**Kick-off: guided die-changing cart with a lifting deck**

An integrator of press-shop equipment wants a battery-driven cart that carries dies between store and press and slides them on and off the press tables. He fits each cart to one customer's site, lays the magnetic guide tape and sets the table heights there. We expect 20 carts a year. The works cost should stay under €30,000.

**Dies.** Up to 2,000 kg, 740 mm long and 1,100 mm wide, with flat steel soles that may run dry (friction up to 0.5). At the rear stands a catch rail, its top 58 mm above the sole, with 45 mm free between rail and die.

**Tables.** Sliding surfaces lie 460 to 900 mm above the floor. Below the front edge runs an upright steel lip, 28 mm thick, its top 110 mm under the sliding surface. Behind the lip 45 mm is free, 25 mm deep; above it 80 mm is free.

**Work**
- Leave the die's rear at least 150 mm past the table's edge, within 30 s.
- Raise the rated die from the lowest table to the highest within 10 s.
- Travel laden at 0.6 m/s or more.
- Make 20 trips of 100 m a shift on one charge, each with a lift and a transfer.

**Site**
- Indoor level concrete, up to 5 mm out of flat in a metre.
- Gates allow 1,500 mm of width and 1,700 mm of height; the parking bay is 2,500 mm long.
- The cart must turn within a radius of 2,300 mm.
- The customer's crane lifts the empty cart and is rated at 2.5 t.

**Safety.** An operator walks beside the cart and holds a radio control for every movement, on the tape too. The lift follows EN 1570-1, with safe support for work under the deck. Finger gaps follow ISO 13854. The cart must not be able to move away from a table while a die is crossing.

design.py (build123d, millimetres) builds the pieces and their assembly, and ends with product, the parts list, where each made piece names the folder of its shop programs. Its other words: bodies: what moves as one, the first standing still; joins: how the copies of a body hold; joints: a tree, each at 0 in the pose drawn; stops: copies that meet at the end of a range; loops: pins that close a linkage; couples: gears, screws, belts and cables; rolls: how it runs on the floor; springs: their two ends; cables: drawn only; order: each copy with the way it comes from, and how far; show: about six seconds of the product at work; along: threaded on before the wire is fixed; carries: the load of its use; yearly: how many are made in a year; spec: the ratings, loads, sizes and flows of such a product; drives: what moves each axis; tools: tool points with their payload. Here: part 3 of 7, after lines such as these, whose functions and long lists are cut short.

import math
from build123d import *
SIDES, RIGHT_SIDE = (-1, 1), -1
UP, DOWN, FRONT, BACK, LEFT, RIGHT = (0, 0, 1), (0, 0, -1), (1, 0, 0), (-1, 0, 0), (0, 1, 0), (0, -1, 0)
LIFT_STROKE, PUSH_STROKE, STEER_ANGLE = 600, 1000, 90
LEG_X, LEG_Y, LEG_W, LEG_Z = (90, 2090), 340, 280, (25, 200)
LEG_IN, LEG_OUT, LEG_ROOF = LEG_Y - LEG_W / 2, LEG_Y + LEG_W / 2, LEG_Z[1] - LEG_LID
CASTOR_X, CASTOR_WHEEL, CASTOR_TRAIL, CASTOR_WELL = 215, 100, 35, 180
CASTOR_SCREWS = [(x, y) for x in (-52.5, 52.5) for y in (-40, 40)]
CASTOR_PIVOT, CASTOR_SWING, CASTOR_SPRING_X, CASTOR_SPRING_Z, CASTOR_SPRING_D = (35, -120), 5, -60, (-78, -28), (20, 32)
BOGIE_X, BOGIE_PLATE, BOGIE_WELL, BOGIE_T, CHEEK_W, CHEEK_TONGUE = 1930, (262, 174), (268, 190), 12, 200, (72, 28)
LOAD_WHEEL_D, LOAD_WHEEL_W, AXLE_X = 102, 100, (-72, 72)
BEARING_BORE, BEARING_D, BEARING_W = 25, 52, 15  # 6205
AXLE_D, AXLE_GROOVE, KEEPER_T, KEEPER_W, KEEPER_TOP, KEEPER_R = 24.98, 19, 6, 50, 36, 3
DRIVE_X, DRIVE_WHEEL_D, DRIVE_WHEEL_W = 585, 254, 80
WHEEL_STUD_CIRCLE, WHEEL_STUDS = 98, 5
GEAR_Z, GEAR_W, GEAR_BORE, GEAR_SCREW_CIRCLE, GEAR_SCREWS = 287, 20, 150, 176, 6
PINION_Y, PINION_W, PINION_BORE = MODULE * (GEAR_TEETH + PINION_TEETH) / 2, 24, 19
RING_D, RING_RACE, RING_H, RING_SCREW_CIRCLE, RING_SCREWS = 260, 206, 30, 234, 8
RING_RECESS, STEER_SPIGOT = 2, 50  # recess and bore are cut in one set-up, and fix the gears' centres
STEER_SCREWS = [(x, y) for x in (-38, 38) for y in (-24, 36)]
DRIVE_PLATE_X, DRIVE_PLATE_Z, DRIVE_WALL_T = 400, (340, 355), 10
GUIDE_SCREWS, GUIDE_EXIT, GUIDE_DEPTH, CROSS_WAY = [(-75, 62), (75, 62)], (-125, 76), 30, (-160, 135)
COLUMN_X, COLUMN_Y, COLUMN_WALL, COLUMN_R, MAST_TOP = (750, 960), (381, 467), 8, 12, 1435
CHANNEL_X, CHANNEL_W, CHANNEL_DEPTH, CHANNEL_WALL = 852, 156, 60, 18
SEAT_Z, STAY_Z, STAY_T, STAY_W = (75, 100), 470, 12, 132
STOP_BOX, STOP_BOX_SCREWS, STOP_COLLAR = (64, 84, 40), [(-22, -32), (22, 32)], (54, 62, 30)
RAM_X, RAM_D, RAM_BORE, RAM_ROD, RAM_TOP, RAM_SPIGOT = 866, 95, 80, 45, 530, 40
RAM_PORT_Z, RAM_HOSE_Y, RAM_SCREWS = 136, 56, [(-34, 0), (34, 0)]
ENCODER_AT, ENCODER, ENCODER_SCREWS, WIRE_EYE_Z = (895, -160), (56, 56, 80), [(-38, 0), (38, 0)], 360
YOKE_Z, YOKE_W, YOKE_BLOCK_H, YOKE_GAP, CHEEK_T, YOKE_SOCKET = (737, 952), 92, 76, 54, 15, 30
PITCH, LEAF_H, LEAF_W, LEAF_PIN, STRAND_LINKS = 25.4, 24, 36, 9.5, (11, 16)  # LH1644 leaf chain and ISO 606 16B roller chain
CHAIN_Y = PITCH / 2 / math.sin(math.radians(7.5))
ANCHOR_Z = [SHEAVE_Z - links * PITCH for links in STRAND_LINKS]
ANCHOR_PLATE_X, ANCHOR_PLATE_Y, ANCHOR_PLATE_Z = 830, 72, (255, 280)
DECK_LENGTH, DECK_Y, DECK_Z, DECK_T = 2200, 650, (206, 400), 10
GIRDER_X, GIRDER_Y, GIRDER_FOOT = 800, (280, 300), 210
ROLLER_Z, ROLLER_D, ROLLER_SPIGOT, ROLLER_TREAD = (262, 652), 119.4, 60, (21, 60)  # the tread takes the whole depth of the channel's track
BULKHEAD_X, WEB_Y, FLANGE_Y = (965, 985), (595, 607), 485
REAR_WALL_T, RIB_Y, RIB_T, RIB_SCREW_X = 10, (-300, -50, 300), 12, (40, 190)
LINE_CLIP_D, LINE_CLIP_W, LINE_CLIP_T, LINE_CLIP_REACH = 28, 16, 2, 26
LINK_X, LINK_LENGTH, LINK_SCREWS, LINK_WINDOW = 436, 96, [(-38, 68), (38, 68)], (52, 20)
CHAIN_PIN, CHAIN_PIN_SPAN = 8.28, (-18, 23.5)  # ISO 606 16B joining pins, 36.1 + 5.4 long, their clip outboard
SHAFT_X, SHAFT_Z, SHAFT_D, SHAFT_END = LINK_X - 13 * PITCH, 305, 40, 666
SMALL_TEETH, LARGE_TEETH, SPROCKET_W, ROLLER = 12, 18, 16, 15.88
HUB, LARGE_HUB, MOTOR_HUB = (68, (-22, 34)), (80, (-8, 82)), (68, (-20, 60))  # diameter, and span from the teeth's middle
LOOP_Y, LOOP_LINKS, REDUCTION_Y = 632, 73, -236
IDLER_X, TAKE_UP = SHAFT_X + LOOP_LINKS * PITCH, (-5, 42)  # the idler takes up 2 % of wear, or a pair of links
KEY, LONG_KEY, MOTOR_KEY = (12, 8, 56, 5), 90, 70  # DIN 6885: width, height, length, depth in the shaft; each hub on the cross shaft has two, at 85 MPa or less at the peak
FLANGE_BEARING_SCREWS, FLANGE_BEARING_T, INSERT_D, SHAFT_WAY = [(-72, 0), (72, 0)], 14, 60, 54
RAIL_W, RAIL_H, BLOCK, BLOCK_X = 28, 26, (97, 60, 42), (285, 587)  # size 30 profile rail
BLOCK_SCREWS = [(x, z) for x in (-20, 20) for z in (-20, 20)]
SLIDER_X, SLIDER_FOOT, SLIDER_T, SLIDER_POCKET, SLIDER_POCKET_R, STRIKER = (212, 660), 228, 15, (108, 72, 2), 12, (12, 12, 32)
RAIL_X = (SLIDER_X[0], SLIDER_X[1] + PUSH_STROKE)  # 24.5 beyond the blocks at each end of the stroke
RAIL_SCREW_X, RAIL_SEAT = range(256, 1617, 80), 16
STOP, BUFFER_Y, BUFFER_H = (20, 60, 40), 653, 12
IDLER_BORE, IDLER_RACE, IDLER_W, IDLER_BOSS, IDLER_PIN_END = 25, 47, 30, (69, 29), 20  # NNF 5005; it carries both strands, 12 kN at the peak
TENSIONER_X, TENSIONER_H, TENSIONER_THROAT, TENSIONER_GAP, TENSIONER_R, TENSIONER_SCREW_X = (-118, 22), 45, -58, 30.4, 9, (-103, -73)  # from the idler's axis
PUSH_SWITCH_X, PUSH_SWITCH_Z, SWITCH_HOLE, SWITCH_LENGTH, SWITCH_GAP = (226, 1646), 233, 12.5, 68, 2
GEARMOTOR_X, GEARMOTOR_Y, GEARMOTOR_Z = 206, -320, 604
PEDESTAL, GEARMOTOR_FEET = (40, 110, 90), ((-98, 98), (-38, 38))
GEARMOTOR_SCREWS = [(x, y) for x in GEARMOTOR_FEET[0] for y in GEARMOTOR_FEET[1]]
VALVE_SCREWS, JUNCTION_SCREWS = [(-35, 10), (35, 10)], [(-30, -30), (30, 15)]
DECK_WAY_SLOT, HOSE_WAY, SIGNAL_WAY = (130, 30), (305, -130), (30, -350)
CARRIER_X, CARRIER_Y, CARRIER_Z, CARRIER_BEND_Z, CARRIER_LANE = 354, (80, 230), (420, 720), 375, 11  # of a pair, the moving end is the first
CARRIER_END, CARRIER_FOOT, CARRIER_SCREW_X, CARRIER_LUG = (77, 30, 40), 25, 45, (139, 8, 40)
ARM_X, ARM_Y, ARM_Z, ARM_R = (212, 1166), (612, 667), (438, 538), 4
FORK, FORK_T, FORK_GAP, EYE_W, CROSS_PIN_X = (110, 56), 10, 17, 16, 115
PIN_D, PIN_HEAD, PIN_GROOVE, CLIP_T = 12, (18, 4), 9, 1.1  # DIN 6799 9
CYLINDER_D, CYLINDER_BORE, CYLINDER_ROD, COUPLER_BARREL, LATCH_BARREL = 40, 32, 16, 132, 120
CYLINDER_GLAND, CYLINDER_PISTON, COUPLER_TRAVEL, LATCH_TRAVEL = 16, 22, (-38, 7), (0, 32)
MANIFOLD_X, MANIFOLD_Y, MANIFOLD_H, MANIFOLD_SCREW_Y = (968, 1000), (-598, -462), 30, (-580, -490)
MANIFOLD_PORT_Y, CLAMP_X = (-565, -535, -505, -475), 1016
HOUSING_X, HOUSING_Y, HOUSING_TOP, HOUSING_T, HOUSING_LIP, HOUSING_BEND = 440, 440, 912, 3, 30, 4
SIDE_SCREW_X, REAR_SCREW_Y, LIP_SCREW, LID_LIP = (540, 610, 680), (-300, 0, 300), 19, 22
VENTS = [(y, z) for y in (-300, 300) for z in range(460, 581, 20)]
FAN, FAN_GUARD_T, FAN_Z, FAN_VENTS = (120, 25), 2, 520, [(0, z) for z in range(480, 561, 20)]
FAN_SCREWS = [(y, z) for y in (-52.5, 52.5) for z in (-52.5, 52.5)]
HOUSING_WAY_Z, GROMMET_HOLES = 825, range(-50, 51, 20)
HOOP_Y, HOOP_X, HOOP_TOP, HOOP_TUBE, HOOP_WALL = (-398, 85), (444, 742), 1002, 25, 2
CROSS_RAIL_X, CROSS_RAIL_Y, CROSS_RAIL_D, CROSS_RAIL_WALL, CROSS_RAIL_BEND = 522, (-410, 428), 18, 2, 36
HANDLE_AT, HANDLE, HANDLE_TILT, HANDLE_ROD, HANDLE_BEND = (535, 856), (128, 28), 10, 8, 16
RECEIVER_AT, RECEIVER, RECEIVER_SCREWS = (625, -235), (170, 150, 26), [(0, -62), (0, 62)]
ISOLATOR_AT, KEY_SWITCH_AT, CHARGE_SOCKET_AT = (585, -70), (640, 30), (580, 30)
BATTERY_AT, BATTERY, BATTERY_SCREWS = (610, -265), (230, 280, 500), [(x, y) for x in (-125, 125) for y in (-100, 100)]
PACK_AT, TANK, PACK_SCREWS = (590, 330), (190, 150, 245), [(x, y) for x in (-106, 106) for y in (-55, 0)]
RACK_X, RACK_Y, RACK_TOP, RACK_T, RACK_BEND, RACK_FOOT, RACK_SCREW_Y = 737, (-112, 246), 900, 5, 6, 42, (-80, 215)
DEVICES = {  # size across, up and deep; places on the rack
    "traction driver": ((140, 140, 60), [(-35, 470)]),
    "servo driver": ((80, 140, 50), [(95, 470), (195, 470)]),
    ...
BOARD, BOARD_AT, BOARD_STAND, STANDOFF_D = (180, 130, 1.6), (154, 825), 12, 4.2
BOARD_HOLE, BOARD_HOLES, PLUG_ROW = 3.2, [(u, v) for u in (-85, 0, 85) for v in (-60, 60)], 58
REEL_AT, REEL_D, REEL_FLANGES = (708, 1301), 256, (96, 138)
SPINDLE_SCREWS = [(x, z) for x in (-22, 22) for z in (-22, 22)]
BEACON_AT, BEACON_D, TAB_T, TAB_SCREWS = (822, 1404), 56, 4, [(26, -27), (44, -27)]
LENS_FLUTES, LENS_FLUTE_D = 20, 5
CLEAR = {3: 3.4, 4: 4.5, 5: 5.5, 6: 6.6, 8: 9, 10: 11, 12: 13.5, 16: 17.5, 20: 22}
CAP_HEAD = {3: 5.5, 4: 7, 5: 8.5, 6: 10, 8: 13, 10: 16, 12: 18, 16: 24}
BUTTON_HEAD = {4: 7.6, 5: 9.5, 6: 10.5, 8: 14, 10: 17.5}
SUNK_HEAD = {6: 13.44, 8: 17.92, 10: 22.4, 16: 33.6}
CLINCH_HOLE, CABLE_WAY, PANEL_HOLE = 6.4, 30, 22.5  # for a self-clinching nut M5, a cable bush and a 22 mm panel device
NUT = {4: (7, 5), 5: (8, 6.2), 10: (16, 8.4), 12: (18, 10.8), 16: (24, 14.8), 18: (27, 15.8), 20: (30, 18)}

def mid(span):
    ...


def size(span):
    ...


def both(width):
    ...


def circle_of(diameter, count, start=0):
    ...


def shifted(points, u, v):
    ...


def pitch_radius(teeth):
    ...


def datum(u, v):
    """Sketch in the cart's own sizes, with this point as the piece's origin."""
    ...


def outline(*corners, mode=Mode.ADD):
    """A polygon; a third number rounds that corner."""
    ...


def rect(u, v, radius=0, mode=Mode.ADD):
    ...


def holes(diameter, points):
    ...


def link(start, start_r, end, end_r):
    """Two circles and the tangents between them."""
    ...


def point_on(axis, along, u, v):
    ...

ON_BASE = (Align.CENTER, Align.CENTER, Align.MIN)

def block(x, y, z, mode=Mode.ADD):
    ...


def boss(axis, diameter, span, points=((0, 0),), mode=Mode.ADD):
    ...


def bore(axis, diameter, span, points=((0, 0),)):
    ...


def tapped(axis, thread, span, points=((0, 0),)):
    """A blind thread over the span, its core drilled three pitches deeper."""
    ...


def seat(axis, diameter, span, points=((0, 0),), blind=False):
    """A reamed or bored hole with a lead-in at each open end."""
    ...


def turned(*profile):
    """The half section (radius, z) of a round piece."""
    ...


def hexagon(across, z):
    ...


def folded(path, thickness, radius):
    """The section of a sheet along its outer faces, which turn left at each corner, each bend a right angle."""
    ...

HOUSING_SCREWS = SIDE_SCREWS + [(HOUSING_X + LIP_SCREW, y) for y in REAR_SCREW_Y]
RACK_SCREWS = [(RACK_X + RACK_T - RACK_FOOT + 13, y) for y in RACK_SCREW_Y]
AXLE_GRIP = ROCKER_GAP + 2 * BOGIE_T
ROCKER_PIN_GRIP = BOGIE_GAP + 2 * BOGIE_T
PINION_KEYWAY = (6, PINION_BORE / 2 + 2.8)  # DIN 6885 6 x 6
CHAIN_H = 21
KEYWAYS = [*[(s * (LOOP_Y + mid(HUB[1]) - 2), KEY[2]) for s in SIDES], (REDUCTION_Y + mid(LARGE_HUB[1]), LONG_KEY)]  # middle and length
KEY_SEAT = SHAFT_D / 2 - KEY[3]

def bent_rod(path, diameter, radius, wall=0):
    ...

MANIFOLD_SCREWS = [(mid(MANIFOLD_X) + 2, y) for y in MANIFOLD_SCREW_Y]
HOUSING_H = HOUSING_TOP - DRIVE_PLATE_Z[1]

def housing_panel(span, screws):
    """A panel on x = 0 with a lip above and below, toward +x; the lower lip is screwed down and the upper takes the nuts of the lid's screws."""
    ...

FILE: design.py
def make_housing_rear():
    half, inside = HOUSING_Y - HOUSING_T - HOUSING_BEND, HOUSING_T + HOUSING_BEND
    with BuildPart() as panel:
        add(housing_panel(both(2 * (half - 8)), REAR_SCREW_Y))
        block((0, HOUSING_T), both(2 * half), (inside, HOUSING_H - inside))
        with BuildSketch(Plane.XY.offset(inside + 1)):
            folded([(HOUSING_LIP, HOUSING_Y), (0, HOUSING_Y), (0, -HOUSING_Y), (HOUSING_LIP, -HOUSING_Y)], HOUSING_T, HOUSING_BEND)
        extrude(amount=HOUSING_H - 2 * inside - 2)
        with BuildSketch(Plane.YZ), datum(0, DRIVE_PLATE_Z[1]):  # vents and the way of the deck's cables
            with Locations(*VENTS):
                SlotOverall(140, 8)
            with Locations(*FAN_VENTS):
                SlotOverall(90, 8)
            with Locations(*shifted(FAN_SCREWS, 0, FAN_Z)):
                Circle(CLEAR[4] / 2)
            with Locations((CARRIER_Y[1], HOUSING_WAY_Z)):
                SlotOverall(*DECK_WAY_SLOT, rotation=90)
        extrude(amount=HOUSING_T, mode=Mode.SUBTRACT)
    return panel.part


def make_housing_lid():
    side, lip = HOUSING_Y + HOUSING_T + 1, HOUSING_T - LID_LIP
    with BuildPart() as lid:
        with BuildSketch(Plane.YZ.offset(-2)):
            folded([(side, lip), (side, HOUSING_T), (-side, HOUSING_T), (-side, lip)], HOUSING_T, HOUSING_BEND)
        extrude(amount=COLUMN_X[0] - HOUSING_X + 1)
        with BuildSketch(), datum(HOUSING_X, 0):
            for diameter, points in ((CLEAR[5], HOUSING_SCREWS + shifted(RECEIVER_SCREWS, *RECEIVER_AT)), (PANEL_HOLE, [ISOLATOR_AT, KEY_SWITCH_AT, CHARGE_SOCKET_AT]), (14, [RECEIVER_AT])):
                with Locations(*points):
                    Circle(diameter / 2)
        extrude(amount=HOUSING_T, mode=Mode.SUBTRACT)
    return lid.part


LID_TOP = HOUSING_TOP + HOUSING_T


def hoop_tube(span, mitres):
    """Square tube along x, its outer face on z = 0, cut at 45 degrees at the ends named."""
    with BuildPart() as tube:
        with BuildSketch(Plane.YZ.offset(span[0])):
            rect(both(HOOP_TUBE), (-HOOP_TUBE, 0), 2 * HOOP_WALL)
            rect(both(HOOP_TUBE - 2 * HOOP_WALL), (HOOP_WALL - HOOP_TUBE, -HOOP_WALL), HOOP_WALL, Mode.SUBTRACT)
        extrude(amount=size(span))
        with BuildSketch(Plane.XZ):
            for end, way in mitres:
                outline((end, 0), (end + way * 2 * HOOP_TUBE, -2 * HOOP_TUBE), (end, -2 * HOOP_TUBE))
        extrude(amount=HOOP_TUBE, both=True, mode=Mode.SUBTRACT)
    return tube.part


def make_rail_bar():
    half = size(HOOP_X) / 2
    return hoop_tube((-half, half), [(-half, 1), (half, -1)])


def make_rail_post():
    return hoop_tube((0, HOOP_TOP - LID_TOP), [(0, 1)])


CROSS_RAIL_H = HOOP_TOP + CROSS_RAIL_D / 2 - LID_TOP
CROSS_RAIL_PATH = [(0, 0, 0), (0, 0, CROSS_RAIL_H), (0, -size(CROSS_RAIL_Y), CROSS_RAIL_H)]
HANDLE_PATH = [(-HANDLE[0] / 2, 0, 0), (-HANDLE[0] / 2, 0, HANDLE[1]), (HANDLE[0] / 2, 0, HANDLE[1]), (HANDLE[0] / 2, 0, 0)]


def make_cross_rail():
    return bent_rod(CROSS_RAIL_PATH, CROSS_RAIL_D, CROSS_RAIL_BEND, CROSS_RAIL_WALL)


def make_side_handle():
    return bent_rod(HANDLE_PATH, HANDLE_ROD, HANDLE_BEND)


def device_screws(kind):
    (_, height, _), places = DEVICES[kind]
    return [(y, z + way * (height / 2 + 8)) for y, z in places for way in (-1, 1)]


def make_control_rack():
    with BuildPart() as rack:
        with BuildSketch(Plane.XZ.offset(-RACK_Y[0])):
            folded([(RACK_T - RACK_FOOT, 0), (RACK_T, 0), (RACK_T, RACK_TOP - DRIVE_PLATE_Z[1])], RACK_T, RACK_BEND)
        extrude(amount=-size(RACK_Y))
        bore("z", CLEAR[6], (0, RACK_T), shifted(RACK_SCREWS, -RACK_X, 0))
        bore("x", 5, (0, RACK_T), shifted([p for kind in DEVICES for p in device_screws(kind)], 0, -DRIVE_PLATE_Z[1]))
        bore("x", STANDOFF_D, (0, RACK_T), shifted(BOARD_HOLES, BOARD_AT[0], BOARD_AT[1] - DRIVE_PLATE_Z[1]))
    return rack.part


def make_control_board():
    with BuildPart() as board:
        with BuildSketch():
            Rectangle(*BOARD[:2])
            holes(BOARD_HOLE, BOARD_HOLES)
        extrude(amount=BOARD[2])
    return board.part


# Standard parts

def make_cap_screw(thread, length):
    head = CAP_HEAD[thread] / 2
    with BuildPart() as screw:
        revolve(turned((0, -length), (thread / 2 - 0.5, -length), (thread / 2, 0.5 - length), (thread / 2, 0), (head, 0), (head, thread * 0.9), (head - thread * 0.1, thread), (0, thread)), Axis.Z)
        extrude(hexagon(thread * 0.8, thread), -thread * 0.55, mode=Mode.SUBTRACT)
    return screw.part


def make_button_screw(thread, length):
    head, height = BUTTON_HEAD[thread] / 2, thread * 0.55
    with BuildPart() as screw:
        with BuildSketch(Plane.XZ):
            with BuildLine():
                Polyline((head * 0.48, height), (0, height), (0, -length), (thread / 2, -length), (thread / 2, 0), (head, 0), (head, height * 0.15))
                RadiusArc((head * 0.48, height), (head, height * 0.15), head * 1.1)
            make_face()
        revolve(axis=Axis.Z)
        extrude(hexagon(thread * 0.62, height), -height * 0.7, mode=Mode.SUBTRACT)
    return screw.part


def make_sunk_screw(thread, length):
    head = SUNK_HEAD[thread] / 2
    with BuildPart() as screw:
        revolve(turned((0, -length), (thread / 2 - 0.8, -length), (thread / 2, 0.8 - length), (thread / 2, thread / 2 - head), (head, 0), (0, 0)), Axis.Z)
        extrude(hexagon(thread * 0.62, 0), -thread * 0.42, mode=Mode.SUBTRACT)
    return screw.part


def make_hex_bolt(thread, length):
    with BuildPart() as bolt:
        boss("z", thread, (0, -length))
        extrude(hexagon(NUT[thread][0], 0), 0.64 * thread)
    return bolt.part


def make_set_screw(thread, length):
    with BuildPart() as screw:
        boss("z", thread, (0, -length))
        extrude(hexagon(thread / 2, 0), -length * 0.4, mode=Mode.SUBTRACT)
    return screw.part


def make_nut(thread, height=None):
    across, full = NUT[thread]
    with BuildPart() as nut:
        extrude(hexagon(across, 0), height or full)
        bore("z", thread, (0, full))
    return nut.part


def make_ring(hole, outside, height):
    with BuildPart() as ring:
        boss("z", outside, (0, height))
        bore("z", hole, (0, height))
    return ring.part


def make_clinch_nut():
    with BuildPart() as nut:
        revolve(turned((2.5, -0.9), (CLINCH_HOLE / 2, -0.9), (CLINCH_HOLE / 2, 0), (4.35, 0), (4.35, 2), (2.5, 2)), Axis.Z)
    return nut.part


def make_clip():
    with BuildPart() as clip:
        with BuildSketch():
            Circle(18.5 / 2)
            holes(PIN_GROOVE, [(0, 0)])
            outline((0, -3.8), (3, -3.8), (10, -5), (10, 5), (3, 3.8), (0, 3.8), mode=Mode.SUBTRACT)
        extrude(amount=CLIP_T)
    return clip.part


def make_key(length):
    with BuildPart() as key:
        with BuildSketch():
            SlotOverall(length - 0.2, KEY[0] - 0.02, rotation=90)
        extrude(amount=KEY[1])
    return key.part


def spindle(axis, diameter, span, collar, at=((0, 0),), play=0.0, mode=Mode.ADD):
    """A journal with the collar that its bearings hold; with play, the room for it."""
    boss(axis, diameter + play, span, at, mode)
    boss(axis, diameter + 8 + play, (collar - 4 - play / 2, collar + 4 + play / 2), at, mode)


# Bought wheels and wheel drive

def make_load_wheel():
    rim, half, fit = LOAD_WHEEL_D / 2, LOAD_WHEEL_W / 2, BEARING_D / 2 - 0.006
    flank = [(fit - 4, half - BEARING_W), (fit, half - BEARING_W), (fit, half - 1), (fit + 1, half), (rim, half, 5)]
    with BuildPart() as wheel:
        revolve(turned(*flank, *[(c[0], -c[1], *c[2:]) for c in reversed(flank)]), Axis.Z)
    return wheel.part

CASTOR_AXLE = [(-CASTOR_TRAIL, CASTOR_WHEEL / 2 - LEG_ROOF)]


def make_castor_plate():
    with BuildPart() as plate:
        with BuildSketch():
            RectangleRounded(135, 110, 14)
            holes(CLEAR[10], CASTOR_SCREWS)
        extrude(amount=-8)
        spindle("z", 50, (-8, -36), -24)
    return plate.part


def make_castor_fork():
    top = CASTOR_SPRING_Z[1]
    with BuildPart() as fork:
        with BuildSketch(Plane.XZ):
            link((4, -44), 22, CASTOR_PIVOT, 14)
        extrude(amount=32, both=True)
        block((-60, 60), both(52.4), (-48, -LEG_ROOF), Mode.SUBTRACT)
        boss("z", 84, (-8.2, -48))
        block((CASTOR_SPRING_X - 18, 0), both(36), (top, top + 8))
        boss("z", CASTOR_SPRING_D[0] - 2, (top, top - 6), [(CASTOR_SPRING_X, 0)])
        boss("y", 14, both(64), [CASTOR_PIVOT])
        spindle("z", 50, (-8, -36.2), -24, play=0.2, mode=Mode.SUBTRACT)
    return fork.part


def make_castor_arm():
    top = CASTOR_SPRING_Z[0]
    with BuildPart() as arm:
        with BuildSketch(Plane.XZ):
            link(CASTOR_AXLE[0], 16, CASTOR_PIVOT, 13)
            link(CASTOR_AXLE[0], 16, (CASTOR_SPRING_X, top - 14), 13)
        extrude(amount=26, both=True)
        block((-90, 60), both(42), (0, -LEG_ROOF), Mode.SUBTRACT)
        block((CASTOR_SPRING_X - 18, CASTOR_SPRING_X + 18), both(52), (top - 6, top))
        boss("z", CASTOR_SPRING_D[0] - 2, (top, top + 6), [(CASTOR_SPRING_X, 0)])
        boss("y", 20, both(52), CASTOR_AXLE)
        bore("y", 14.1, both(52), [CASTOR_PIVOT])
    return arm.part


def make_castor_wheel():
    with BuildPart() as wheel:
        revolve(turned((10.05, -20.8), (20, -20.8), (20, -20), (CASTOR_WHEEL / 2, -20, 6), (CASTOR_WHEEL / 2, 20, 6), (20, 20), (20, 20.8), (10.05, 20.8)), Axis.Z)
    return wheel.part


WHEEL_Z = DRIVE_WHEEL_D / 2
STUDS = circle_of(WHEEL_STUD_CIRCLE, WHEEL_STUDS, 90)
MOTOR_Z = (315, 520, 565, 590)  # foot of the motor, of its brake, of its encoder, and the top


def make_wheel_gearbox():
    axle = [(0, WHEEL_Z)]
    with BuildPart() as case:
        boss("y", 190, (50, 108), axle)
        boss("y", 150, (108, 118), axle)
        boss("y", 90, (26, 50), axle)
        block(both(130), (50, 100), (WHEEL_Z, GEAR_Z - 15))
        boss("z", 200, (GEAR_Z - 23, GEAR_Z))
        boss("z", GEAR_BORE - 0.04, (GEAR_Z, MOTOR_Z[0]))  # centres gear and slewing ring
        spindle("y", 50, (26, 96), 75, axle, 0.1, Mode.SUBTRACT)
        tapped("z", 8, (GEAR_Z, GEAR_Z - 17), circle_of(GEAR_SCREW_CIRCLE, GEAR_SCREWS))
    return case.part


def make_wheel_hub():
    with BuildPart() as hub:
        spindle("y", 50, (22, 95), 75)
        boss("y", 126, (10, 22))
        boss("y", 59.9, (0, 10))
        boss("y", 12, (10, -16), STUDS)
    return hub.part


def make_drive_wheel():
    half = DRIVE_WHEEL_W / 2
    with BuildPart() as wheel:
        revolve(turned((30, 0), (96, 0), (100, -half), (WHEEL_Z, -half, 8), (WHEEL_Z, half, 8), (100, half), (96, 10), (30, 10)), Axis.Z)
        bore("z", 12.5, (0, 10), circle_of(WHEEL_STUD_CIRCLE, WHEEL_STUDS))
    return wheel.part


def make_finned_motor(diameter, length):
    with BuildPart() as motor:
        boss("z", diameter, (0, 16))
        boss("z", diameter, (length - 16, length))
        with BuildSketch():
            Circle(diameter / 2 - 8)
            with PolarLocations(diameter / 2 - 6, 20):
                Rectangle(10, 3)
        extrude(amount=length)
    return motor.part


def make_can(diameter, length):
    with BuildPart() as can:
        revolve(turned((0, 0), (diameter / 2, 0), (diameter / 2, length, 4), (0, length)), Axis.Z)
    return can.part


def make_slewing_inner():
    race = RING_RACE / 2 - 0.05
    with BuildPart() as ring:
        revolve(turned((GEAR_BORE / 2, 0), (race, 0), (race, 12), (race + 4, 12), (race + 4, 22), (race, 22), (race, RING_H), (GEAR_BORE / 2, RING_H)), Axis.Z)
        bore("z", CLEAR[8], (0, RING_H), circle_of(GEAR_SCREW_CIRCLE, GEAR_SCREWS))
    return ring.part


def make_slewing_outer():
    race, top = RING_RACE / 2 + 0.05, RING_H + 5
    with BuildPart() as ring:
        revolve(turned((race, 5), (RING_D / 2, 5), (RING_D / 2, top), (race, top), (race, 22.05), (race + 4, 22.05), (race + 4, 11.95), (race, 11.95)), Axis.Z)
        tapped("z", 8, (top, top - 20), circle_of(RING_SCREW_CIRCLE, RING_SCREWS, 22.5))
    return ring.part


PINION_Z = GEAR_Z + (GEAR_W - PINION_W) / 2
STEER_RISE = DRIVE_PLATE_Z[1] - PINION_Z


def make_steering_motor():
    with BuildPart() as case:
        with BuildSketch():
            rect(both(92), (-34, 46), 6)
            holes(CLEAR[8], STEER_SCREWS)
        extrude(amount=10)
        boss("z", STEER_SPIGOT - 0.04, (0, -40))
        boss("z", 62, (10, 95))
        block(both(60), both(60), (95, 205))
        boss("z", 56, (205, 245))
        spindle("z", 26, (-40, 6), -20, play=0.1, mode=Mode.SUBTRACT)
    return case.part


def make_steering_shaft():
    with BuildPart() as shaft:
        spindle("z", 26, (PINION_W, STEER_RISE + 5), STEER_RISE - 20)
        boss("z", PINION_BORE - 0.02, (0.5, PINION_W))
        block((6, PINION_KEYWAY[1] - 0.3), both(PINION_KEYWAY[0] - 0.04), (2, PINION_W - 2))
        tapped("z", 8, (0.5, 17))
    return shaft.part


def make_guide_sensor():
    with BuildPart() as sensor:
        block((-GUIDE_DEPTH, 0), both(180), both(30))
        bore("x", CLEAR[6], (-GUIDE_DEPTH, 0), [(y, 0) for y, _ in GUIDE_SCREWS])
    return sensor.part


# Bought lift parts

RAM_H, RAM_BASE, RAM_GLAND, RAM_PORT_FACE = RAM_TOP - SEAT_Z[1], 20, 40, RAM_D / 2 - 1.5
ROD_TOP = YOKE_Z[0] + YOKE_SOCKET - SEAT_Z[1]


def make_ram_barrel():
    r, gland = RAM_D / 2, RAM_H - RAM_GLAND
    with BuildPart() as barrel:
        revolve(turned((0, -20), (RAM_SPIGOT / 2 - 1, -20), (RAM_SPIGOT / 2, -19), (RAM_SPIGOT / 2, 0), (r, 0), (r, RAM_H - 12), (r - 6, RAM_H - 12), (r - 6, RAM_H), (RAM_ROD / 2 + 0.05, RAM_H), (RAM_ROD / 2 + 0.05, gland), (RAM_BORE / 2, gland), (RAM_BORE / 2, RAM_BASE), (0, RAM_BASE)), Axis.Z)
        bore("z", 10, (0, 17), RAM_SCREWS)
        port = RAM_PORT_Z - SEAT_Z[1]
        block(both(40), (RAM_PORT_FACE, r), (port - 13, port + 13), Mode.SUBTRACT)
        bore("y", 12, (r, RAM_BORE / 2 - 4), [(0, port)])
    return barrel.part


def make_ram_rod():
    piston = RAM_H - RAM_GLAND - LIFT_STROKE / 2
    with BuildPart() as rod:
        boss("z", RAM_ROD, (RAM_BASE, ROD_TOP))
        boss("z", RAM_BORE - 0.1, (piston - 40, piston))
        tapped("z", 12, (ROD_TOP, ROD_TOP - 24))
    return rod.part


def make_lift_chain():
    pins = [(-CHAIN_Y, -k * PITCH) for k in range(STRAND_LINKS[0], 0, -1)] + circle_of(2 * CHAIN_Y, 24)[12::-1] + [(CHAIN_Y, -k * PITCH) for k in range(1, STRAND_LINKS[1] + 1)]
    leaf = LEAF_W / 6
    with BuildPart() as chain:
        for first, layers in ((0, (-2, 1)), (1, (-3, -1, 0, 2))):
            with BuildSketch(*[Plane.YZ.offset(k * leaf) for k in layers]):
                for a, b in zip(pins[first::2], pins[first + 1::2]):
                    with Locations(((a[0] + b[0]) / 2, (a[1] + b[1]) / 2)):
                        SlotCenterToCenter(PITCH, LEAF_H - 0.1 * first, rotation=math.degrees(math.atan2(b[1] - a[1], b[0] - a[0])))
            extrude(amount=leaf)
        bore("x", LEAF_PIN + 0.1, both(LEAF_W), [pins[0], pins[-1]])
    return chain.part


ANCHOR_END = (SEAT_Z[0] - 32, ANCHOR_PLATE_Z[0] - 32)


def make_chain_anchor(side):
    with BuildPart() as anchor:
        with BuildSketch(Plane.YZ):
            Circle(LEAF_H / 2)
            rect(both(LEAF_H), (-40, 0))
        extrude(amount=LEAF_W / 2, both=True)
        for s in SIDES:
            block((s * (LEAF_W / 6 - 0.2), s * (LEAF_W / 3 + 0.2)), both(LEAF_H), (-15, LEAF_H), Mode.SUBTRACT)
        boss("x", LEAF_PIN, both(LEAF_W))
        boss("z", 20, (-40, ANCHOR_END[side] - ANCHOR_Z[side]))
    return anchor.part


def make_roller_stub():
    with BuildPart() as stub:
        boss("z", ROLLER_SPIGOT + 16, (0, 15))
        boss("z", ROLLER_SPIGOT, (0, -12))
        spindle("z", 60, (15, 60), 42)
        boss("z", 30, (60, COLUMN_Y[0] - CHANNEL_WALL - GIRDER_Y[1] - 0.3))  # side-thrust roller
    return stub.part


def make_roller():
    with BuildPart() as roller:
        revolve(turned((30, ROLLER_TREAD[0]), *[(ROLLER_D / 2, z, 1.5) for z in ROLLER_TREAD], (30, ROLLER_TREAD[1])), Axis.Z)
        spindle("z", 60, (15, 60), 42, play=0.1, mode=Mode.SUBTRACT)
    return roller.part


def make_lifting_ring():
    with BuildPart() as ring:
        boss("z", 20, (0, -40))
        with BuildSketch():
            SlotOverall(104, 46)
        extrude(amount=5)
        boss("z", 40, (5, 28))
        extrude(hexagon(24, 28), 11)
        with Locations(Location((20, 0, 19), (0, 18, 0))):
            Torus(30, 6.5)
        with Locations((-26, 0, 5)):
            Cone(16, 6, 14, align=ON_BASE)
    return ring.part


def make_grease_nipple():
    with BuildPart() as nipple:
        revolve(turned((0, -5.5), (3, -5.5), (3, 3), (2, 5), (3.25, 8), (2.2, 10.5), (0, 10.5)), Axis.Z)
        extrude(hexagon(7, 0), 3)
    return nipple.part


def make_switch(diameter):
    with BuildPart() as switch:
        boss("z", diameter, (0, SWITCH_LENGTH - 8))
        boss("z", 10, (SWITCH_LENGTH - 8, SWITCH_LENGTH))
    return switch.part


WIRE_X = ENCODER_AT[0] + 16


def make_height_encoder():
    with BuildPart() as encoder:
        Box(*ENCODER, align=ON_BASE)
        block(both(92), both(30), (0, 4))
        boss("z", 12, (ENCODER[2], ENCODER[2] + 14), [(WIRE_X - ENCODER_AT[0], 0)])
        bore("z", CLEAR[6], (0, 4), ENCODER_SCREWS)
    return encoder.part


def make_wire_eye():
    reach = BULKHEAD_X[0] - WIRE_X
    with BuildPart() as eye:
        boss("z", 6, (0, -12))
        extrude(hexagon(10, 0), reach + 6)
        bore("x", 3, both(12), [(0, reach)])
    return eye.part


def make_stop_box(sizes, screws, stop=0, reset=None):  # a collar, open at both sides for the palm, guards the button
    depth, (inside, outside, height), at = sizes[2], STOP_COLLAR, [(0, stop)]
    with BuildPart() as station:
        with BuildSketch():
            RectangleRounded(*sizes[:2], 6)
        extrude(amount=depth)
        boss("z", outside, (depth, depth + height), at)
        bore("z", inside, (depth, depth + height), at)
        block(both(outside), (stop - 18, stop + 18), (depth + 10, depth + height), Mode.SUBTRACT)
        boss("z", 22, (depth, depth + 18), at)
        boss("z", 40, (depth + 18, depth + height), at)
        if reset:
            boss("z", 28, (depth, depth + 10), [(0, reset)])
        bore("z", CLEAR[5], (0, depth), screws)
        bore("z", 10, (depth, 6), screws)
    return station.part


def make_reel_spindle():
    with BuildPart() as fixed:
        block(both(66), both(66), (0, 14))
        boss("z", 52, (14, REEL_FLANGES[0] - 1))
        spindle("z", 30, (14, 150), 120)
        bore("z", 8, (0, 14), SPINDLE_SCREWS)
    return fixed.part


def make_reel_drum():
    (a, b), r = REEL_FLANGES, REEL_D / 2
    with BuildPart() as drum:
        revolve(turned((0, a), (r, a, 2), (r, a + 6, 2), (96, a + 8), (96, b - 8), (r, b - 6, 2), (r, b, 2), (88, b), (88, b + 4), (68, b + 26, 4), (26, b + 26), (26, b + 34, 3), (0, b + 34)), Axis.Z)
        boss("z", 9, (b + 26, b + 30), circle_of(72, 2, 15))
        spindle("z", 30, (a, 151), 120, play=0.1, mode=Mode.SUBTRACT)
    return drum.part


def make_beacon_base():
    with BuildPart() as base:
        boss("z", BEACON_D, (0, 26))
        boss("z", 12, (0, -10))
    return base.part


def make_beacon_lens():
    with BuildPart() as lens:
        revolve(turned((0, 0), (BEACON_D / 2 - 1, 0), (BEACON_D / 2 - 3, 46, 18), (0, 46)), Axis.Z)
        bore("z", LENS_FLUTE_D, (4, 46), circle_of(BEACON_D - 1, LENS_FLUTES, 180 / LENS_FLUTES))
    return lens.part


# Bought push-pull parts

def sprocket_section(teeth):
    """A tooth lies over each keyway, on x."""
    r, root = pitch_radius(teeth), ROLLER / 2 + 0.03
    with BuildSketch() as section:
        Circle(r + 6)
        with PolarLocations(r, teeth, 180 / teeth):
            Circle(root, mode=Mode.SUBTRACT)
            outline((-3, -7.2), (9, -14), (9, 14), (-3, 7.2), mode=Mode.SUBTRACT)
    return section.sketch


KEYWAY_TOP, SET_SCREW_AT = KEY_SEAT + KEY[1], 24


def make_sprocket(teeth, hub, keyways=SIDES):
    diameter, span = hub
    with BuildPart() as sprocket:
        extrude(sprocket_section(teeth), SPROCKET_W / 2, both=True)
        boss("z", diameter, span)
        bore("z", SHAFT_D + 0.03, span)
        for s in keyways:
            block((0, s * (KEYWAY_TOP + 0.3)), both(KEY[0] + 0.02), span, Mode.SUBTRACT)
        bore("x", 8, (KEYWAY_TOP, diameter), [(0, SET_SCREW_AT)])
    return sprocket.part


def make_idler():
    diameter, width = IDLER_BOSS
    with BuildPart() as idler:
        extrude(sprocket_section(SMALL_TEETH), SPROCKET_W / 2, both=True)
        boss("z", diameter, both(width))
        seat("z", IDLER_RACE - 0.02, both(width))
    return idler.part


def make_idler_race():
    with BuildPart() as race:
        boss("z", IDLER_RACE, both(IDLER_BOSS[1]))
        spindle("z", 34, both(IDLER_W), 0, play=0.1, mode=Mode.SUBTRACT)
    return race.part


def make_idler_hub():
    with BuildPart() as hub:
        spindle("z", 34, both(IDLER_W), 0)
        bore("z", IDLER_BORE, both(IDLER_W))
    return hub.part


def make_roller_chain(far, near_teeth, far_teeth):
    """A closed chain round a sprocket at the origin and one at far, in the plane y = 0."""
    radii, heading = (pitch_radius(near_teeth), pitch_radius(far_teeth)), math.atan2(far[1], far[0])
    spread = math.acos((radii[0] - radii[1]) / math.hypot(*far))
    seated = []
    for centre, radius, teeth, start, wrap in (((0, 0), radii[0], near_teeth, heading + spread, 2 * (math.pi - spread)), (far, radii[1], far_teeth, heading - spread, 2 * spread)):
        step = 2 * math.pi / teeth
        gaps = [a for a in (math.pi / 2 + (k + 0.5) * step for k in range(-teeth, 2 * teeth)) if start - step / 3 <= a <= start + wrap + step / 3]
        seated.append([(centre[0] + radius * math.cos(a), centre[1] + radius * math.sin(a)) for a in gaps])
    rollers = seated[0] + seated[1]
    for a, b in ((seated[0][-1], seated[1][0]), (seated[1][-1], seated[0][0])):
        run = math.dist(a, b)
        links = round(run / PITCH)
        shares = [k * PITCH / run if 2 * k < links else 1 - (links - k) * PITCH / run for k in range(1, links)]
        rollers += [(a[0] + (b[0] - a[0]) * t, a[1] + (b[1] - a[1]) * t) for t in shares]
    with BuildSketch() as inside:
        link((0, 0), radii[0] - CHAIN_H / 2, far, radii[1] - CHAIN_H / 2)
    with BuildPart() as chain:
        with BuildSketch(Plane.XZ.offset(8.5), Plane.XZ.offset(-15.5)):
            link((0, 0), radii[0] + CHAIN_H / 2, far, radii[1] + CHAIN_H / 2)
            add(inside.sketch, mode=Mode.SUBTRACT)
        extrude(amount=7)
        boss("y", ROLLER, both(18), rollers)
    return chain.part


LINK_PINS = [(s * PITCH / 2, pitch_radius(SMALL_TEETH) * math.cos(math.pi / SMALL_TEETH)) for s in SIDES]
LINK_PLATE, LINK_FACE = (12.3, 15.5), ARM_Y[1] - SLIDER_T - LOOP_Y
LINK_BLOCK_Z, LINK_LUG_Y, LINK_LUG_TOP = (60, 67), 8, 76  # the block passes 10 under the thread pads, and its lug 7 beside them


def make_transfer_chain():
    """The attachment link takes the place of one outer link."""
    plain = make_roller_chain((IDLER_X - SHAFT_X, 0), SMALL_TEETH, SMALL_TEETH)
    at = LINK_X - SHAFT_X
    with BuildPart() as chain:
        add(plain)
        for s in SIDES:
            block((at - 24, at + 24), (s * (LINK_PLATE[0] - 0.1), s * LINK_PLATE[1]), (0, LINK_BLOCK_Z[0]), Mode.SUBTRACT)
        bore("y", CHAIN_PIN + 0.1, both(2 * LINK_PLATE[1]), shifted(LINK_PINS, at, 0))
    return chain.part


def make_chain_link():
    with BuildPart() as attachment:
        block(both(LINK_LENGTH), (-LINK_PLATE[1], LINK_FACE), LINK_BLOCK_Z)
        block(both(LINK_LENGTH), (LINK_LUG_Y, LINK_FACE), (LINK_BLOCK_Z[0], LINK_LUG_TOP))
        for s in SIDES:
            block(both(46), (s * LINK_PLATE[0], s * LINK_PLATE[1]), (LINK_PINS[0][1] - 8.5, LINK_BLOCK_Z[0]))
        boss("y", CHAIN_PIN, CHAIN_PIN_SPAN, LINK_PINS)
        bore("y", 8, (LINK_FACE, LINK_LUG_Y), LINK_SCREWS)
    return attachment.part


def make_bearing_housing():
    with BuildPart() as housing:
        with BuildSketch():
            for end in FLANGE_BEARING_SCREWS:
                link((0, 0), 51, end, 15)
            holes(CLEAR[12], FLANGE_BEARING_SCREWS)
        extrude(amount=FLANGE_BEARING_T)
        boss("z", 96, (FLANGE_BEARING_T, 30))
        spindle("z", INSERT_D, (0, 30), 17, play=0.1, mode=Mode.SUBTRACT)
    return housing.part


INSERT_SCREW_AT = 37


def make_bearing_insert():
    with BuildPart() as insert:
        spindle("z", INSERT_D, (3, 44), 17)
        bore("z", SHAFT_D + 0.02, (0, 44))
        bore("x", 8, (0, 30), [(0, INSERT_SCREW_AT)])
    return insert.part


def rail_section(play):
    half, top = RAIL_W / 2 + play, RAIL_H + play
    flank = [(0, half), (8, half), (11, half - 4), (16, half - 4), (19, half), (top, half)]
    with BuildSketch(Plane.YZ) as section:
        outline(*flank, *[(y, -z) for y, z in reversed(flank)])
    return section.sketch


def make_rail():
    with BuildPart() as rail:
        extrude(rail_section(0), size(RAIL_X), FRONT)
        bore("y", CLEAR[8], (0, RAIL_H), [(x - RAIL_X[0], 0) for x in RAIL_SCREW_X])
        bore("y", 14, (RAIL_H, RAIL_SEAT), [(x - RAIL_X[0], 0) for x in RAIL_SCREW_X])
    return rail.part


def make_guide_block():
    with BuildPart() as carriage:
        block(both(BLOCK[0]), (6, BLOCK[2] - 2), both(BLOCK[1] - 2))
        block(both(BLOCK[0] - 26), (6, BLOCK[2]), both(BLOCK[1]))
        extrude(rail_section(0.05), BLOCK[0], both=True, mode=Mode.SUBTRACT)
        bore("y", 8, (BLOCK[2], BLOCK[2] - 13), BLOCK_SCREWS)
    return carriage.part


def make_buffer():
    with BuildPart() as buffer:
        revolve(turned((0, -16), (5, -16), (5, 0), (14, 0), (13, BUFFER_H, 2), (0, BUFFER_H)), Axis.Z)
    return buffer.part


# Transfer gearmotor, latch valve and junction box

GEARBOX_FOOT = DECK_Z[1] + PEDESTAL[2] - GEARMOTOR_Z
GEARBOX_X, GEARBOX_Y, WORM_STAGE_X, TRANSFER_MOTOR_AT = 84, 52, -144, (-126, 86)
TRANSFER_MOTOR_LENGTH, VALVE_W, VALVE_Z, VALVE_COIL_Z, JUNCTION_W = 180, 48, (-8, 120), (22, 66), 48


def make_transfer_gearbox():
    with BuildPart() as case:
        block(both(224), both(2 * GEARBOX_Y), (GEARBOX_FOOT, GEARBOX_FOOT + 22))
        with BuildSketch(Plane.XZ):
            outline((-GEARBOX_X, GEARBOX_FOOT), (GEARBOX_X, GEARBOX_FOOT), (GEARBOX_X, 86, 14), (-GEARBOX_X, 86, 14))
        extrude(amount=GEARBOX_Y, both=True)
        with BuildSketch(Plane.XZ.offset(GEARBOX_Y)):
            with PolarLocations(70, 4, 45):
                Rectangle(60, 8)
        extrude(amount=8)
        boss("y", 130, (-GEARBOX_Y, -68))
        bore("y", 108, (-68, -61))
        boss("y", 76, (-GEARBOX_Y, -70))
        boss("y", 76, (GEARBOX_Y, 62))
        block((WORM_STAGE_X, -GEARBOX_X), both(84), (-42, 70))
        boss("y", 84, (-10, GEARBOX_Y), [TRANSFER_MOTOR_AT])
        block((-66, 36), (-62, 30), (70, 118))  # encoder housing
        block((-76, 46), (-68, 36), (118, 126))
        spindle("y", SHAFT_D + 5, (-70, 62), 0, play=0.1, mode=Mode.SUBTRACT)
        bore("z", 10, (GEARBOX_FOOT, GEARBOX_FOOT + 22), GEARMOTOR_SCREWS)
        bore("x", 6, (GEARBOX_X, GEARBOX_X - 15), VALVE_SCREWS)
        bore("x", 5, (WORM_STAGE_X, WORM_STAGE_X + 15), JUNCTION_SCREWS)
    return case.part


def make_transfer_output():
    line, hub = REDUCTION_Y - GEARMOTOR_Y, MOTOR_HUB[1]
    with BuildPart() as shaft:
        spindle("y", SHAFT_D + 5, (-69, line + hub[0]), 0)
        boss("y", SHAFT_D, (0, line + hub[1]))
        block(both(KEY[0] - 0.02), [line + mid(hub) + y for y in both(MOTOR_KEY)], (KEY_SEAT, KEYWAY_TOP))
        bore("y", 22, (-69, -55))
    return shaft.part


TERMINAL_BOX, TERMINAL_BOX_AT, TERMINAL_BOX_Z = (60, 66), 138, (40, 67, 72)  # from the motor's flange; its foot, lid and top from the motor's axis


def make_transfer_motor():
    plain, (foot, seam, top) = make_finned_motor(120, TRANSFER_MOTOR_LENGTH), TERMINAL_BOX_Z
    with BuildPart() as motor:
        add(plain)
        for low, high, inset in ((foot, seam, 3), (seam, top, 0)):
            with BuildSketch(Plane.XZ.offset(low)), Locations((0, TERMINAL_BOX_AT)):
                RectangleRounded(TERMINAL_BOX[0] - inset, TERMINAL_BOX[1] - inset, 5)
            extrude(amount=high - low)
    return motor.part


VALVE_TOP_PORTS, VALVE_NEAR_PORTS = [(12, -30), (36, 10)], [(24, 102)]  # P and T, and the gauge's port
VALVE_WORK_PORTS = [(30, z) for z in range(32, 105, 24)]  # A and B for each latch


def make_latch_valve():
    with BuildPart() as valve:
        block((0, VALVE_W), both(2 * GEARBOX_Y), VALVE_Z)
        chamfer(valve.edges().filter_by(Axis.Y), 2)
        bore("x", CLEAR[6], (0, VALVE_W), VALVE_SCREWS)
        bore("z", 12, (VALVE_Z[1], VALVE_Z[1] - 10), VALVE_TOP_PORTS)
        bore("y", 12, (-GEARBOX_Y, 10 - GEARBOX_Y), VALVE_NEAR_PORTS)
        bore("x", 12, (VALVE_W, VALVE_W - 10), VALVE_WORK_PORTS)
    return valve.part


def make_junction_box():
    with BuildPart() as box:
        with BuildSketch(Plane.YZ):
            rect((-46, 42), (-92, 28), 6)
            holes(CLEAR[5], JUNCTION_SCREWS)
        extrude(amount=-JUNCTION_W)
    return box.part


# Bought hydraulics on the beam

def cylinder_ports(length):
    return [(38, 0), (length - 16, 0)]


PORT_FACE, ELBOW, BANJO_D = CYLINDER_D / 2 + 6, (52, 10), 20


def make_cylinder_barrel(length, travel):
    gland = length - CYLINDER_GLAND
    with BuildPart() as barrel:
        with BuildSketch(Plane.XZ):
            Circle(12)
            rect((0, 24), both(24))
            holes(PIN_D + 0.05, [(0, 0)])
        extrude(amount=EYE_W / 2, both=True)
        boss("x", CYLINDER_D, (24, length))
        boss("z", 22, (0, PORT_FACE), cylinder_ports(length))
        bore("x", CYLINDER_BORE, (gland - CYLINDER_PISTON - size(travel), gland))
        bore("x", CYLINDER_ROD + 0.1, (gland, length))
        bore("z", 12, (PORT_FACE, PORT_FACE - 9), cylinder_ports(length))
    return barrel.part


def make_cylinder_rod(length, travel, reach, eye_width):
    piston = length - CYLINDER_GLAND - travel[1]
    with BuildPart() as rod:
        boss("x", CYLINDER_BORE - 0.1, (piston - CYLINDER_PISTON, piston))
        boss("x", CYLINDER_ROD, (piston, reach))
        boss("y", 23, both(eye_width), [(reach, 0)])
        if eye_width < 20:
            boss("x", 22, (reach - 38, reach - 24))  # lock nut of the rod end
        bore("y", PIN_D + 0.05, both(eye_width), [(reach, 0)])
    return rod.part


def make_hose_elbow():
    """A banjo with its two sealing rings: it is laid on its port pointing any way, and its bolt turns in it."""
    with BuildPart() as elbow:
        boss("z", BANJO_D, (0, 2 * ELBOW[1]))
        boss("x", 12, (0, 14), [(0, ELBOW[1])])
        with BuildSketch(Plane.YZ.offset(12)):
            with Locations((0, ELBOW[1])):
                RegularPolygon(17 / 2, 6, major_radius=False)
        extrude(amount=11)
        boss("x", 15, (23, ELBOW[0]), [(0, ELBOW[1])])
        bore("z", 12.2, (0, 2 * ELBOW[1]))
    return elbow.part


def make_banjo_bolt():
    with BuildPart() as bolt:
        boss("z", 12, (2 * ELBOW[1], -8))
        extrude(hexagon(17, 2 * ELBOW[1]), 6)
    return bolt.part


MANIFOLD_PORTS = [(y - mid(MANIFOLD_Y), MANIFOLD_H / 2) for y in MANIFOLD_PORT_Y]


def make_manifold():
    half = size(MANIFOLD_X) / 2
    with BuildPart() as manifold:
        Box(2 * half, size(MANIFOLD_Y), MANIFOLD_H, align=ON_BASE)
        bore("z", CLEAR[6], (0, MANIFOLD_H), shifted(MANIFOLD_SCREWS, -mid(MANIFOLD_X), -mid(MANIFOLD_Y)))
        bore("x", 12, (half, half - 9), MANIFOLD_PORTS)
        bore("x", 12, (-half, 9 - half), MANIFOLD_PORTS[:2])
    return manifold.part


def make_hose_clamp():
    with BuildPart() as clamp:
        Box(46, 28, 24, align=ON_BASE)
        bore("y", 11, both(28), [(-12, 13), (12, 13)])
        bore("z", CLEAR[6], (0, 24))
    return clamp.part


LINE_CLIP_Z = LINE_CLIP_D / 2 + LINE_CLIP_T


def make_line_clip():  # its screw is at the origin
    with BuildPart() as clip:
        block((-8, LINE_CLIP_REACH), both(LINE_CLIP_W), (0, LINE_CLIP_T))
        boss("y", 2 * LINE_CLIP_Z - 0.2, both(LINE_CLIP_W), [(LINE_CLIP_REACH, LINE_CLIP_Z)])
        bore("y", LINE_CLIP_D - 1, both(LINE_CLIP_W), [(LINE_CLIP_REACH, LINE_CLIP_Z)])
        bore("z", CLEAR[6], (0, LINE_CLIP_T))
    return clip.part


def make_carrier_end():  # with the strain relief of the six lines
    width, depth, height = CARRIER_END
    with BuildPart() as end:
        block(both(width), (0, CARRIER_FOOT + depth / 2), both(height))
        block(both(2 * CARRIER_SCREW_X + 14), (0, 6), both(height))
        block(both(width - 9), (CARRIER_FOOT - 7, CARRIER_FOOT + 7), both(height), Mode.SUBTRACT)
        bore("y", CLEAR[5], (0, 6), [(k * CARRIER_SCREW_X, 0) for k in SIDES])
    return end.part


# Bought supply and controls

def lugs(points):
    """Feet 8 thick round the screws of a case."""
    with BuildSketch() as feet:
        xs, ys = zip(*points)
        for y in sorted(set(ys)):
            rect((min(xs) - 10, max(xs) + 10), (y - 12, y + 12))
        holes(CLEAR[8], points)
    return feet.sketch


def make_battery():
    with BuildPart() as battery:
        with BuildSketch():
            RectangleRounded(*BATTERY[:2], 8)
        extrude(amount=BATTERY[2])
        extrude(lugs(BATTERY_SCREWS), 8)
    return battery.part


PACK_BLOCK = (120, 120, 60)


def make_power_pack():
    deck, half = TANK[2] + PACK_BLOCK[2], PACK_BLOCK[0] / 2
    motor = make_finned_motor(130, 200)
    with BuildPart() as pack:
        with BuildSketch():
            RectangleRounded(*TANK[:2], 12)
        extrude(amount=TANK[2])
        extrude(lugs(PACK_SCREWS), 8)
        boss("z", 26, (TANK[2], TANK[2] + 24), [(76, -56)])  # filler and breather
        block(both(PACK_BLOCK[0]), both(PACK_BLOCK[1]), (TANK[2], deck))
        boss("x", 26, (-half, -half - 36), [(y, TANK[2] + 42) for y in (-42, -14, 14, 42)])  # coils: raise, lower, hook up, hook down
        boss("x", 26, (half, half + 36), [(-30, TANK[2] + 42)])  # coil of the holding valve, in series with the lowering valve
        boss("x", 19, (-half, -half - 24), [(y, TANK[2] + 14) for y in (14, 42)])  # port reliefs of the couplers' lines
        with Locations((0, 0, deck)):
            add(motor)
    return pack.part


def make_device(kind, fins=0):
    (width, height, depth), _ = DEVICES[kind]
    with BuildPart() as device:
        with BuildSketch():
            RectangleRounded(width, height + 32, 4)
            holes(CLEAR[5], [(0, way * (height / 2 + 8)) for way in (-1, 1)])
        extrude(amount=4)
        Box(width, height, depth, align=ON_BASE)
        if fins:
            with BuildSketch(Plane.XY.offset(depth)):
                with Locations((0, -height / 5)), GridLocations(10, 0, fins, 1):
                    Rectangle(5, height / 2)
            extrude(amount=-8, mode=Mode.SUBTRACT)
    return device.part


def make_fan():
    width, depth = FAN
    with BuildPart() as fan:
        with BuildSketch():
            RectangleRounded(width, width, 6)
            holes(width - 4, [(0, 0)])
            holes(CLEAR[4], FAN_SCREWS)
            Circle(21)
        extrude(amount=depth)
        with BuildSketch(Plane.XY.offset(4)), PolarLocations(39, 7):
            Rectangle(40, 12, rotation=12)
        extrude(amount=depth - 8)
    return fan.part


def make_fan_guard():
    with BuildPart() as guard:
        with BuildSketch():
            for radius in range(58, 10, -8):
                Circle(radius)
                Circle(radius - 2, mode=Mode.SUBTRACT)
            Circle(12)
            for turn in (45, 135):
                Rectangle(2 * math.hypot(*FAN_SCREWS[0]), 3, rotation=turn)
            with Locations(*FAN_SCREWS):
                Circle(5)
            holes(CLEAR[4], FAN_SCREWS)
        extrude(amount=FAN_GUARD_T)
    return guard.part


def make_grommet():
    length, width = DECK_WAY_SLOT
    with BuildPart() as grommet:
        with BuildSketch():
            SlotOverall(length + 10, width + 10)
        extrude(amount=4)
        with BuildSketch():
            SlotOverall(length + 0.4, width + 0.4)
        extrude(amount=-DECK_T)
        bore("z", 10, (4, -DECK_T), [(u, 0) for u in GROMMET_HOLES])
    return grommet.part


def make_cable_bush():
    r = CABLE_WAY / 2
    with BuildPart() as bush:
        revolve(turned((r - 2.5, -8), (r - 0.5, -8), (r + 0.2, -7), (r + 0.2, 0), (r + 3, 0), (r + 3, 2), (r - 2.5, 2)), Axis.Z)
    return bush.part


def make_tube_plug():
    rim, stem = CROSS_RAIL_D / 2, CROSS_RAIL_D / 2 - CROSS_RAIL_WALL + 0.02
    with BuildPart() as plug:
        revolve(turned((0, -10), (stem - 1, -10), (stem, -9), (stem, 0), (rim, 0), (rim, 3, 2), (0, 3)), Axis.Z)
    return plug.part


def make_panel_unit(head, height, body):
    """A 22 mm panel device with its ring nut."""
    with BuildPart() as unit:
        revolve(turned((0, -body), (11, -body), (11, 0), (15, 0), (15, 8), (10, 8), (10, height - 12), (head / 2, height - 12), (head / 2, height, 5), (0, height)), Axis.Z)
    return unit.part


def make_isolator():
    """It comes through the lid from below."""
    with BuildPart() as isolator:
        boss("z", 56, (-HOUSING_T, -HOUSING_T - 50))
        boss("z", 22, (-HOUSING_T, 16))
        block(both(8), both(20), (16, 36))
    return isolator.part

def make_receiver():
    with BuildPart() as receiver:
        with BuildSketch():
            RectangleRounded(*RECEIVER[:2], 12)
        extrude(amount=RECEIVER[2])
        fillet(receiver.edges().group_by(Axis.Z)[-1], 4)
        bore("z", CLEAR[5], (0, RECEIVER[2]), RECEIVER_SCREWS)
        bore("z", 10, (RECEIVER[2], RECEIVER[2] - 10), RECEIVER_SCREWS)
    return receiver.part


# Places

def place(x, y, z, up=UP, along=None):
    """The piece's z along up, and its x along the other direction."""
    return Plane((x, y, z), x_dir=along or (FRONT if abs(up[0]) < 0.5 else LEFT), z_dir=up).location


def pattern(axis, level, points, up):
    return [place(*point_on(axis, level, u, v), up) for u, v in points]


def outward(side):
    return 0, side, 0


def swung(x, y, z):
    """Right and left: the right one is the left one turned about z."""
    return [place(x, -y, z, UP, BACK), place(x, y, z)]


def flipped(x, y, z):
    """Right and left: the right one is the left one turned about x."""
    return [place(x, -y, z, DOWN), place(x, y, z)]


def by_side(pairs):
    """All the right ones, then all the left ones."""
    return [pair[k] for k in (0, 1) for pair in pairs]


def paired(x, y, z, up=UP, along=None):
    return [place(x, s * y, z, up, along) for s in SIDES]


def facing_out(y, points):
    return [p for s in SIDES for p in pattern("y", s * y, points, outward(s))]


def aimed(start, end, y, flip=1):
    """A cylinder from its foot's pin toward its rod's pin, the ports up, or down if flipped."""
    dx, dz = end[0] - start[0], end[1] - start[1]
    return place(start[0], y, start[1], (-flip * dz, 0, flip * dx), (dx, 0, dz))


def tilted(angle):
    return math.cos(math.radians(angle)), math.sin(math.radians(angle))


ROCKERS = [(BOGIE_X, s * LEG_Y, LOAD_WHEEL_D / 2) for s in SIDES]
WHEELS = [(x + dx, y, z) for x, y, z in ROCKERS for dx in AXLE_X]
KEEPERS = [place(x, y + (grip + KEEPER_T) / 2, z) for spots, grip in ((WHEELS, AXLE_GRIP), (ROCKERS, ROCKER_PIN_GRIP)) for x, y, z in spots]
CASTORS = [(CASTOR_X, s * LEG_Y, LEG_ROOF) for s in SIDES]
CASTOR_WHEELS = [(x - CASTOR_TRAIL, y, CASTOR_WHEEL / 2) for x, y, _ in CASTORS]
ROLLERS = [place(CHANNEL_X, s * GIRDER_Y[1], z, outward(s)) for s in SIDES for z in ROLLER_Z]
SHAFT_BEARINGS = [place(SHAFT_X, -WEB_Y[0], SHAFT_Z, LEFT), place(SHAFT_X, RIB_Y[0] - RIB_T / 2, SHAFT_Z, RIGHT), place(SHAFT_X, WEB_Y[0], SHAFT_Z, RIGHT)]
SPROCKETS = [place(SHAFT_X, s * LOOP_Y, SHAFT_Z, outward(s), UP) for s in SIDES]
MOTOR_SPROCKET = place(GEARMOTOR_X, REDUCTION_Y, GEARMOTOR_Z, LEFT, UP)
LARGE_SPROCKET = place(SHAFT_X, REDUCTION_Y, SHAFT_Z, LEFT, UP)
KEYS = [place(SHAFT_X, y, SHAFT_Z + way[2] * KEY_SEAT, way) for y, _ in KEYWAYS for way in (UP, DOWN)]
IDLERS = [place(IDLER_X, s * LOOP_Y, SHAFT_Z, outward(s), UP) for s in SIDES]
TENSIONER_WASHERS = [place(IDLER_X + x, s * WEB_Y[0], SHAFT_Z, outward(-s)) for s in SIDES for x in TENSIONER_SCREW_X]
STOP_X = (SLIDER_X[0] - BUFFER_H - STOP[0] / 2, SLIDER_X[1] + PUSH_STROKE + BUFFER_H + STOP[0] / 2)
JACK_TIP = IDLER_X + TENSIONER_X[0]
